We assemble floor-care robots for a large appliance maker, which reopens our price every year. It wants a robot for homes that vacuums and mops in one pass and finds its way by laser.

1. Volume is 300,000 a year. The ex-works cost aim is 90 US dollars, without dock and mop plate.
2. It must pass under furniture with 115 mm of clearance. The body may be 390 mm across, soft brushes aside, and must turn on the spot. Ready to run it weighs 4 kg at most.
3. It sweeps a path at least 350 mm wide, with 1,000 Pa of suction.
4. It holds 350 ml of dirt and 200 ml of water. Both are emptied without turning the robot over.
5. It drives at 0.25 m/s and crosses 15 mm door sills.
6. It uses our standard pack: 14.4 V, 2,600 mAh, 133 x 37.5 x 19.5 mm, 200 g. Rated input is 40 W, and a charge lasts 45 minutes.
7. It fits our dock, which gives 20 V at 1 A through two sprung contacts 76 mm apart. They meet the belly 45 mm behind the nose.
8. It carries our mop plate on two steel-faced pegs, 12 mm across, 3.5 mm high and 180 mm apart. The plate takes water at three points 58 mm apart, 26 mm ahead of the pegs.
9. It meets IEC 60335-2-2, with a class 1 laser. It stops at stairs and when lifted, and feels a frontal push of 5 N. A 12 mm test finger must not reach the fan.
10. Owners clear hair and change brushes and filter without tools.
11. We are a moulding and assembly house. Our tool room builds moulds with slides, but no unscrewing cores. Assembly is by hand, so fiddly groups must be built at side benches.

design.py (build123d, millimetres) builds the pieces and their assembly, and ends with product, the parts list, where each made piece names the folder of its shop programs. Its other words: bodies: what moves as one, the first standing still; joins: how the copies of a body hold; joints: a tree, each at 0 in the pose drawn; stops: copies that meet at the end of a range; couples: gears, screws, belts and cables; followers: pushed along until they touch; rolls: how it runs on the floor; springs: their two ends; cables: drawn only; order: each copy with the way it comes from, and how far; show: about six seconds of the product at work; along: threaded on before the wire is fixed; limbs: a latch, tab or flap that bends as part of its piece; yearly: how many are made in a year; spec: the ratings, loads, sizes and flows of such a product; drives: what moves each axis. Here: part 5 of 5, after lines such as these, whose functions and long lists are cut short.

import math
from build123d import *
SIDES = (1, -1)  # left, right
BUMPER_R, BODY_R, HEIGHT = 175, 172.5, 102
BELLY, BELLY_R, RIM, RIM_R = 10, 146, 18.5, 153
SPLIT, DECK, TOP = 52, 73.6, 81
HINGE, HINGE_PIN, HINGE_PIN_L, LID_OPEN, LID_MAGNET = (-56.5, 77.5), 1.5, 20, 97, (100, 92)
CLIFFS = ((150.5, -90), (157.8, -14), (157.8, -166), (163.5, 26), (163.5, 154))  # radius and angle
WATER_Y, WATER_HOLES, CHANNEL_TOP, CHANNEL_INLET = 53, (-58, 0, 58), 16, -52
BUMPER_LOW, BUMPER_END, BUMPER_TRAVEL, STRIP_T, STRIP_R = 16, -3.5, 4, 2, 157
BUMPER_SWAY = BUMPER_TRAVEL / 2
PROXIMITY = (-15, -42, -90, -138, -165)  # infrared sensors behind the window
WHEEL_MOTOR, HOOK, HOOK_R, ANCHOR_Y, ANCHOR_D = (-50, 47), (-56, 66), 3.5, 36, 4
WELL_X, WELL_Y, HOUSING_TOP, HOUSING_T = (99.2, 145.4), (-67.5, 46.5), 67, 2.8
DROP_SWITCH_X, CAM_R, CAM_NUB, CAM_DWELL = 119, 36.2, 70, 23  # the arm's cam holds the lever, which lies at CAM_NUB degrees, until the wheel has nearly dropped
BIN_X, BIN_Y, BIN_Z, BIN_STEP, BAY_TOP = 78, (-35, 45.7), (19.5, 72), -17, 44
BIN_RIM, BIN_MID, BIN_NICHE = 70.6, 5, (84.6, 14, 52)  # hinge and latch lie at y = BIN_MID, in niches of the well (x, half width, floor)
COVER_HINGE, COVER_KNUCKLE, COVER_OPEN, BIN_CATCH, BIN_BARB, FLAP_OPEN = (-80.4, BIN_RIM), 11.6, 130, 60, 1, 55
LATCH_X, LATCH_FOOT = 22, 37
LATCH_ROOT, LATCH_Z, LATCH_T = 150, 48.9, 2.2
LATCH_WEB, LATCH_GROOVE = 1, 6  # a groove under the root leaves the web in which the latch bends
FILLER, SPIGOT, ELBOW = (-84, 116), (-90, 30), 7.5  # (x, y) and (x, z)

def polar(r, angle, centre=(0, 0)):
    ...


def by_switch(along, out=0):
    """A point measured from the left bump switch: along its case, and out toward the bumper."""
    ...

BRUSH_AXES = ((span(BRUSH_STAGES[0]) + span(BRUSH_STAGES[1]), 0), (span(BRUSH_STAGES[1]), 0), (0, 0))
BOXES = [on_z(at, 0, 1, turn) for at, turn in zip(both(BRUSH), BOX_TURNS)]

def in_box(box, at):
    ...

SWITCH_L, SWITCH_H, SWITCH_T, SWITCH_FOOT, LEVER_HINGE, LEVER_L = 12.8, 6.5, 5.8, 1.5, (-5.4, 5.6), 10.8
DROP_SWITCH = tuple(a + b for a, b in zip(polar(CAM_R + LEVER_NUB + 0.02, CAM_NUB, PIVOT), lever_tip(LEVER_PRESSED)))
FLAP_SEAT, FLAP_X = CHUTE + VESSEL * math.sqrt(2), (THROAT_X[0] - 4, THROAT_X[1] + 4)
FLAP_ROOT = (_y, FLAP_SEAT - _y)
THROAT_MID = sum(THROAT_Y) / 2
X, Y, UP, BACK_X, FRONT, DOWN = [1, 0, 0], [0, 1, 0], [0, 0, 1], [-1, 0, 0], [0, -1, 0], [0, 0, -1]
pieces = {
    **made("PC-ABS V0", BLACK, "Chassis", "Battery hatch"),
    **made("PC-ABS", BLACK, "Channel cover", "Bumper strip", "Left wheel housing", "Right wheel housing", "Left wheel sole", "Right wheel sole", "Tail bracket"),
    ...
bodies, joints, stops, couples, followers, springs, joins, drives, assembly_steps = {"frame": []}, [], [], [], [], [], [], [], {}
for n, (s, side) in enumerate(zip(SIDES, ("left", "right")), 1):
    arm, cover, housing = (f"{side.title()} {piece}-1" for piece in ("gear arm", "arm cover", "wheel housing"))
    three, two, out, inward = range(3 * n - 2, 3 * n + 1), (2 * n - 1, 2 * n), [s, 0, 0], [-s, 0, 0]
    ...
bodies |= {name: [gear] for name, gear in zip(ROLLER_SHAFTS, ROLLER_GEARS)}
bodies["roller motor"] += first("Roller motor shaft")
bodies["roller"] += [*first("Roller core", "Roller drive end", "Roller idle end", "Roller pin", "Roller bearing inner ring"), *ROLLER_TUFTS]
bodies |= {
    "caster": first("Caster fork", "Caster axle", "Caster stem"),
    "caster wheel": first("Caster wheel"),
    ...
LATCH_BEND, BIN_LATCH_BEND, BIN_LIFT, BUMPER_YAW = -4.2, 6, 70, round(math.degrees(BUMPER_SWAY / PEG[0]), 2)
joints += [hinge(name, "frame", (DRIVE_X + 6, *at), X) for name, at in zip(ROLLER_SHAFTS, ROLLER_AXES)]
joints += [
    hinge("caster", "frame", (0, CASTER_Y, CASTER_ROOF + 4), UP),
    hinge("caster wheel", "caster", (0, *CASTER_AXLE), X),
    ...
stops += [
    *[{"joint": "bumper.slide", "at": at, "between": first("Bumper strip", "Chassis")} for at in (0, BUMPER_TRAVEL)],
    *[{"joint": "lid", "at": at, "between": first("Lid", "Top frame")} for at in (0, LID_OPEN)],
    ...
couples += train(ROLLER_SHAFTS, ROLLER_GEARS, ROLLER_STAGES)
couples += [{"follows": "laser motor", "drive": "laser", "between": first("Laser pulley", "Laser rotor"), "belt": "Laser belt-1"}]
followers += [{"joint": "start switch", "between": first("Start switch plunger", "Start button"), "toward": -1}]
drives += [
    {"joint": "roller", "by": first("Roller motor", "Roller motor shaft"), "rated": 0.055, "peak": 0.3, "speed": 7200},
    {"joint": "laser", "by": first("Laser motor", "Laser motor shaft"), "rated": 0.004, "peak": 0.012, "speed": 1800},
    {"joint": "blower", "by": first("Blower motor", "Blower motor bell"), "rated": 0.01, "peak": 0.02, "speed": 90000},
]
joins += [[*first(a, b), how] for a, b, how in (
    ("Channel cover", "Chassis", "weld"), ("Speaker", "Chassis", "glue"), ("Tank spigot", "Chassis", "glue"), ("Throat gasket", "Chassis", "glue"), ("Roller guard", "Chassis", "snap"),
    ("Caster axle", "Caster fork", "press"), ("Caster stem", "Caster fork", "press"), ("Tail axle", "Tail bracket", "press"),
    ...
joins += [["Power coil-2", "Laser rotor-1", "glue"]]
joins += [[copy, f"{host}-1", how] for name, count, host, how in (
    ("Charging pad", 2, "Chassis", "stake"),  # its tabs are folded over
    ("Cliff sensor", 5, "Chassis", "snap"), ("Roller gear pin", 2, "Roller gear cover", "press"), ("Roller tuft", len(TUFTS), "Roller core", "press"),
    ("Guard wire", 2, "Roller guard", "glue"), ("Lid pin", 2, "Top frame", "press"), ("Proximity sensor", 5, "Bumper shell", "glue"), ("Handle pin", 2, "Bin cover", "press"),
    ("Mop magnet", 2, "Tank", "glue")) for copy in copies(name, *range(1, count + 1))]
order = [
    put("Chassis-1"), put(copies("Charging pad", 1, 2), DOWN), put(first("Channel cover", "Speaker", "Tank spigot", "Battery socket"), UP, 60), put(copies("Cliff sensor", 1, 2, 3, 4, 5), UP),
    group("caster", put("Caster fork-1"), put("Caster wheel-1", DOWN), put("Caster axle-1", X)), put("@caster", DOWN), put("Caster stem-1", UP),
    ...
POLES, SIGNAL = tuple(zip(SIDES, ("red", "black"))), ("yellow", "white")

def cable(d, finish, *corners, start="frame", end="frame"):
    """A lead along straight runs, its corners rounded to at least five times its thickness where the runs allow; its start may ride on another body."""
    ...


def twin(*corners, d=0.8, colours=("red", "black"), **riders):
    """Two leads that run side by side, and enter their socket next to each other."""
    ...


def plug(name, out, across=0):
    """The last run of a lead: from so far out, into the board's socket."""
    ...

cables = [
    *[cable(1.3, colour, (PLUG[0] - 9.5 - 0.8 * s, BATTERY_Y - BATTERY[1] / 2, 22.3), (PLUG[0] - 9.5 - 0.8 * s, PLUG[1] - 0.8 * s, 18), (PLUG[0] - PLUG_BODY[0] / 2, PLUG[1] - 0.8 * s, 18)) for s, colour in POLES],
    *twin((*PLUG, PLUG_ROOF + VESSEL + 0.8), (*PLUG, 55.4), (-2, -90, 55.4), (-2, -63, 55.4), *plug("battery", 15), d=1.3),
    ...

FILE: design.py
for s, side in zip(SIDES, ("left", "right")):
    def flank(*points):
        return [(s * x, y, z) for x, y, z in points]

    fore, aft, top = polar(*CLIFFS[1]), polar(*CLIFFS[3]), RIM + 13
    cables += [
        *twin(*flank((105.9, WHEEL_MOTOR[0] - 11.8, WHEEL_MOTOR[1]), (105.9, -72, 47), (113, -86, 41), (113, -84.5, 60.8)), *plug(f"{side} wheel", 16)[1:], d=1.2, colours=("orange", "blue"), start=f"{side} suspension"),
        *twin(*flank((DROP_SWITCH_X, DROP_SWITCH[0] - SWITCH_L / 2, HOUSING_TOP + 1.5), (DROP_SWITCH_X, -76, HOUSING_TOP + 1.5)), *plug(f"{side} drop", 20)),
        *[cable(0.8, colour, *flank((*in_box(BOXES[0], (BRUSH_AXES[0][0], k * 8.2)), 52.6), (103 - k, -103, 52.6)), *plug(f"{side} brush", 15 - k, k * s)) for k, colour in POLES],
        *twin(*flank((*by_switch(0, -SWITCH_FOOT), 42), (*by_switch(0, -7), 42), (42, -134, 52), (42, -145.5, 52)), *plug(f"{side} bump", 5.5)),
        *twin(*flank((fore[0] - 1.5, fore[1] - 7, top), (fore[0] - 1.5, fore[1] - 7, 44), (147, -70, 44), (121, -92, 48)), *plug(f"{side} cliff", 22), colours=SIGNAL),
        *twin(*flank((fore[0] + 1.5, fore[1] + 7, top), (fore[0] + 1.5, fore[1] + 7, 44), (149.5, -10, 46), (149.5, 48, 46), (*aft, 44), (*aft, top)), colours=SIGNAL),
        # From sensor to sensor, along the inside of the bumper
        *twin(*flank(*[(*polar(r, a), z) for r, a, z in ((166.3, -88, 38), (166.3, -87.5, 27.3), (168.3, -84, 27.3), (168.3, -77.5, 27.3), (166, -73, 30), (165.5, -62, 33), (166, -50, 35.6), (166.3, -44, 35.6), (166.3, -43.5, 38))]),
              colours=SIGNAL, d=0.6, start="bumper", end="bumper"),
        *twin(*flank(*[(*polar(r, a), 44) for r, a in ((166, PROXIMITY[0] - 3), (165, PROXIMITY[0] - 9), (165, PROXIMITY[1] + 9), (166, PROXIMITY[1] + 3))]), colours=SIGNAL, start="bumper", end="bumper"),
    ]

product = {
    "name": "Laser-navigating robot vacuum mop",
    "yearly": 300000,
    "pieces": pieces, "bodies": bodies, "joins": joins, "joints": joints, "stops": stops, "couples": couples, "followers": followers, "springs": springs, "drives": drives,
    "limbs": [{"name": "latch", "of": "Tank latch-1", "box": [[-LATCH_X - 1, LATCH_ROOT + 2, LATCH_FOOT - 1], [LATCH_X + 1, 175, SPLIT + 2]], "at": [0, LATCH_ROOT + 2, LATCH_Z + LATCH_T - LATCH_WEB / 2], "axis": X, "range": [LATCH_BEND, 0]},
              {"name": "bin latch", "of": "Bin cover-1", "box": [[BIN_X, BIN_MID - 10, BIN_NICHE[2]], [BIN_NICHE[0], BIN_MID + 10, BIN_Z[1] - 0.5]], "at": [BIN_X + 0.85, BIN_MID, BIN_Z[1] - 0.5], "axis": FRONT, "range": [0, BIN_LATCH_BEND]},
              {"name": "flap", "of": "Inlet flap-1", "box": [[FLAP_X[0] - 1, FLAP_ROOT[0] + 1.3, 38], [FLAP_X[1] + 1, -19, FLAP_ROOT[1]]], "at": [0, FLAP_ROOT[0] + 0.8, FLAP_ROOT[1] - 0.4], "axis": X, "range": [0, FLAP_OPEN]}],
    "rolls": {"along": FRONT, "wheels": [["left wheel", "Tyre-1"], ["right wheel", "Tyre-2"], ["caster wheel", "Caster wheel-1"], ["tail roller", "Tail roller-1"]]},
    "cables": cables,
    "order": order,
    "show": [
        {"move": {"roll": 330, "left brush": -1080, "right brush": 1080, "roller": 2880, "laser": 1800, "blower": 7200}, "seconds": 3, "steady": True},
        {"move": {"bumper.slide": BUMPER_SWAY, "bumper.turn": BUMPER_YAW}, "seconds": 0.2},
        {"move": {"bumper.slide": BUMPER_TRAVEL, "bumper.turn": 0}, "seconds": 0.2},
        {"move": {"bumper.slide": 0, "roll": 220, "caster": 180, "left brush": -1440, "right brush": 1440, "roller": 3600, "laser": 2520}, "seconds": 1},
        {"move": {"lid": LID_OPEN}, "seconds": 0.7},
        {"move": {"bin handle": 90}, "seconds": 0.3},
        {"move": {"bin": BIN_LIFT}, "seconds": 0.6},
        {"move": {"bin handle": 0, "bin latch": BIN_LATCH_BEND}, "seconds": 0.3},
        {"move": {"bin cover": COVER_OPEN}, "seconds": 0.5},
    ],
    "spec": {"size": [None, None, HEIGHT], "grams": 3490, "volts": 14.4, "watts": 40, "flows": [
        {"of": "air", "in": [0, THROAT_MID, 36], "out": [120, 57, 30], "open": {"flap": FLAP_OPEN}},
        {"of": "water", "in": [SPIGOT[0], 120, SPIGOT[1]], "out": [0, WATER_Y, BELLY + 1]}]},
}
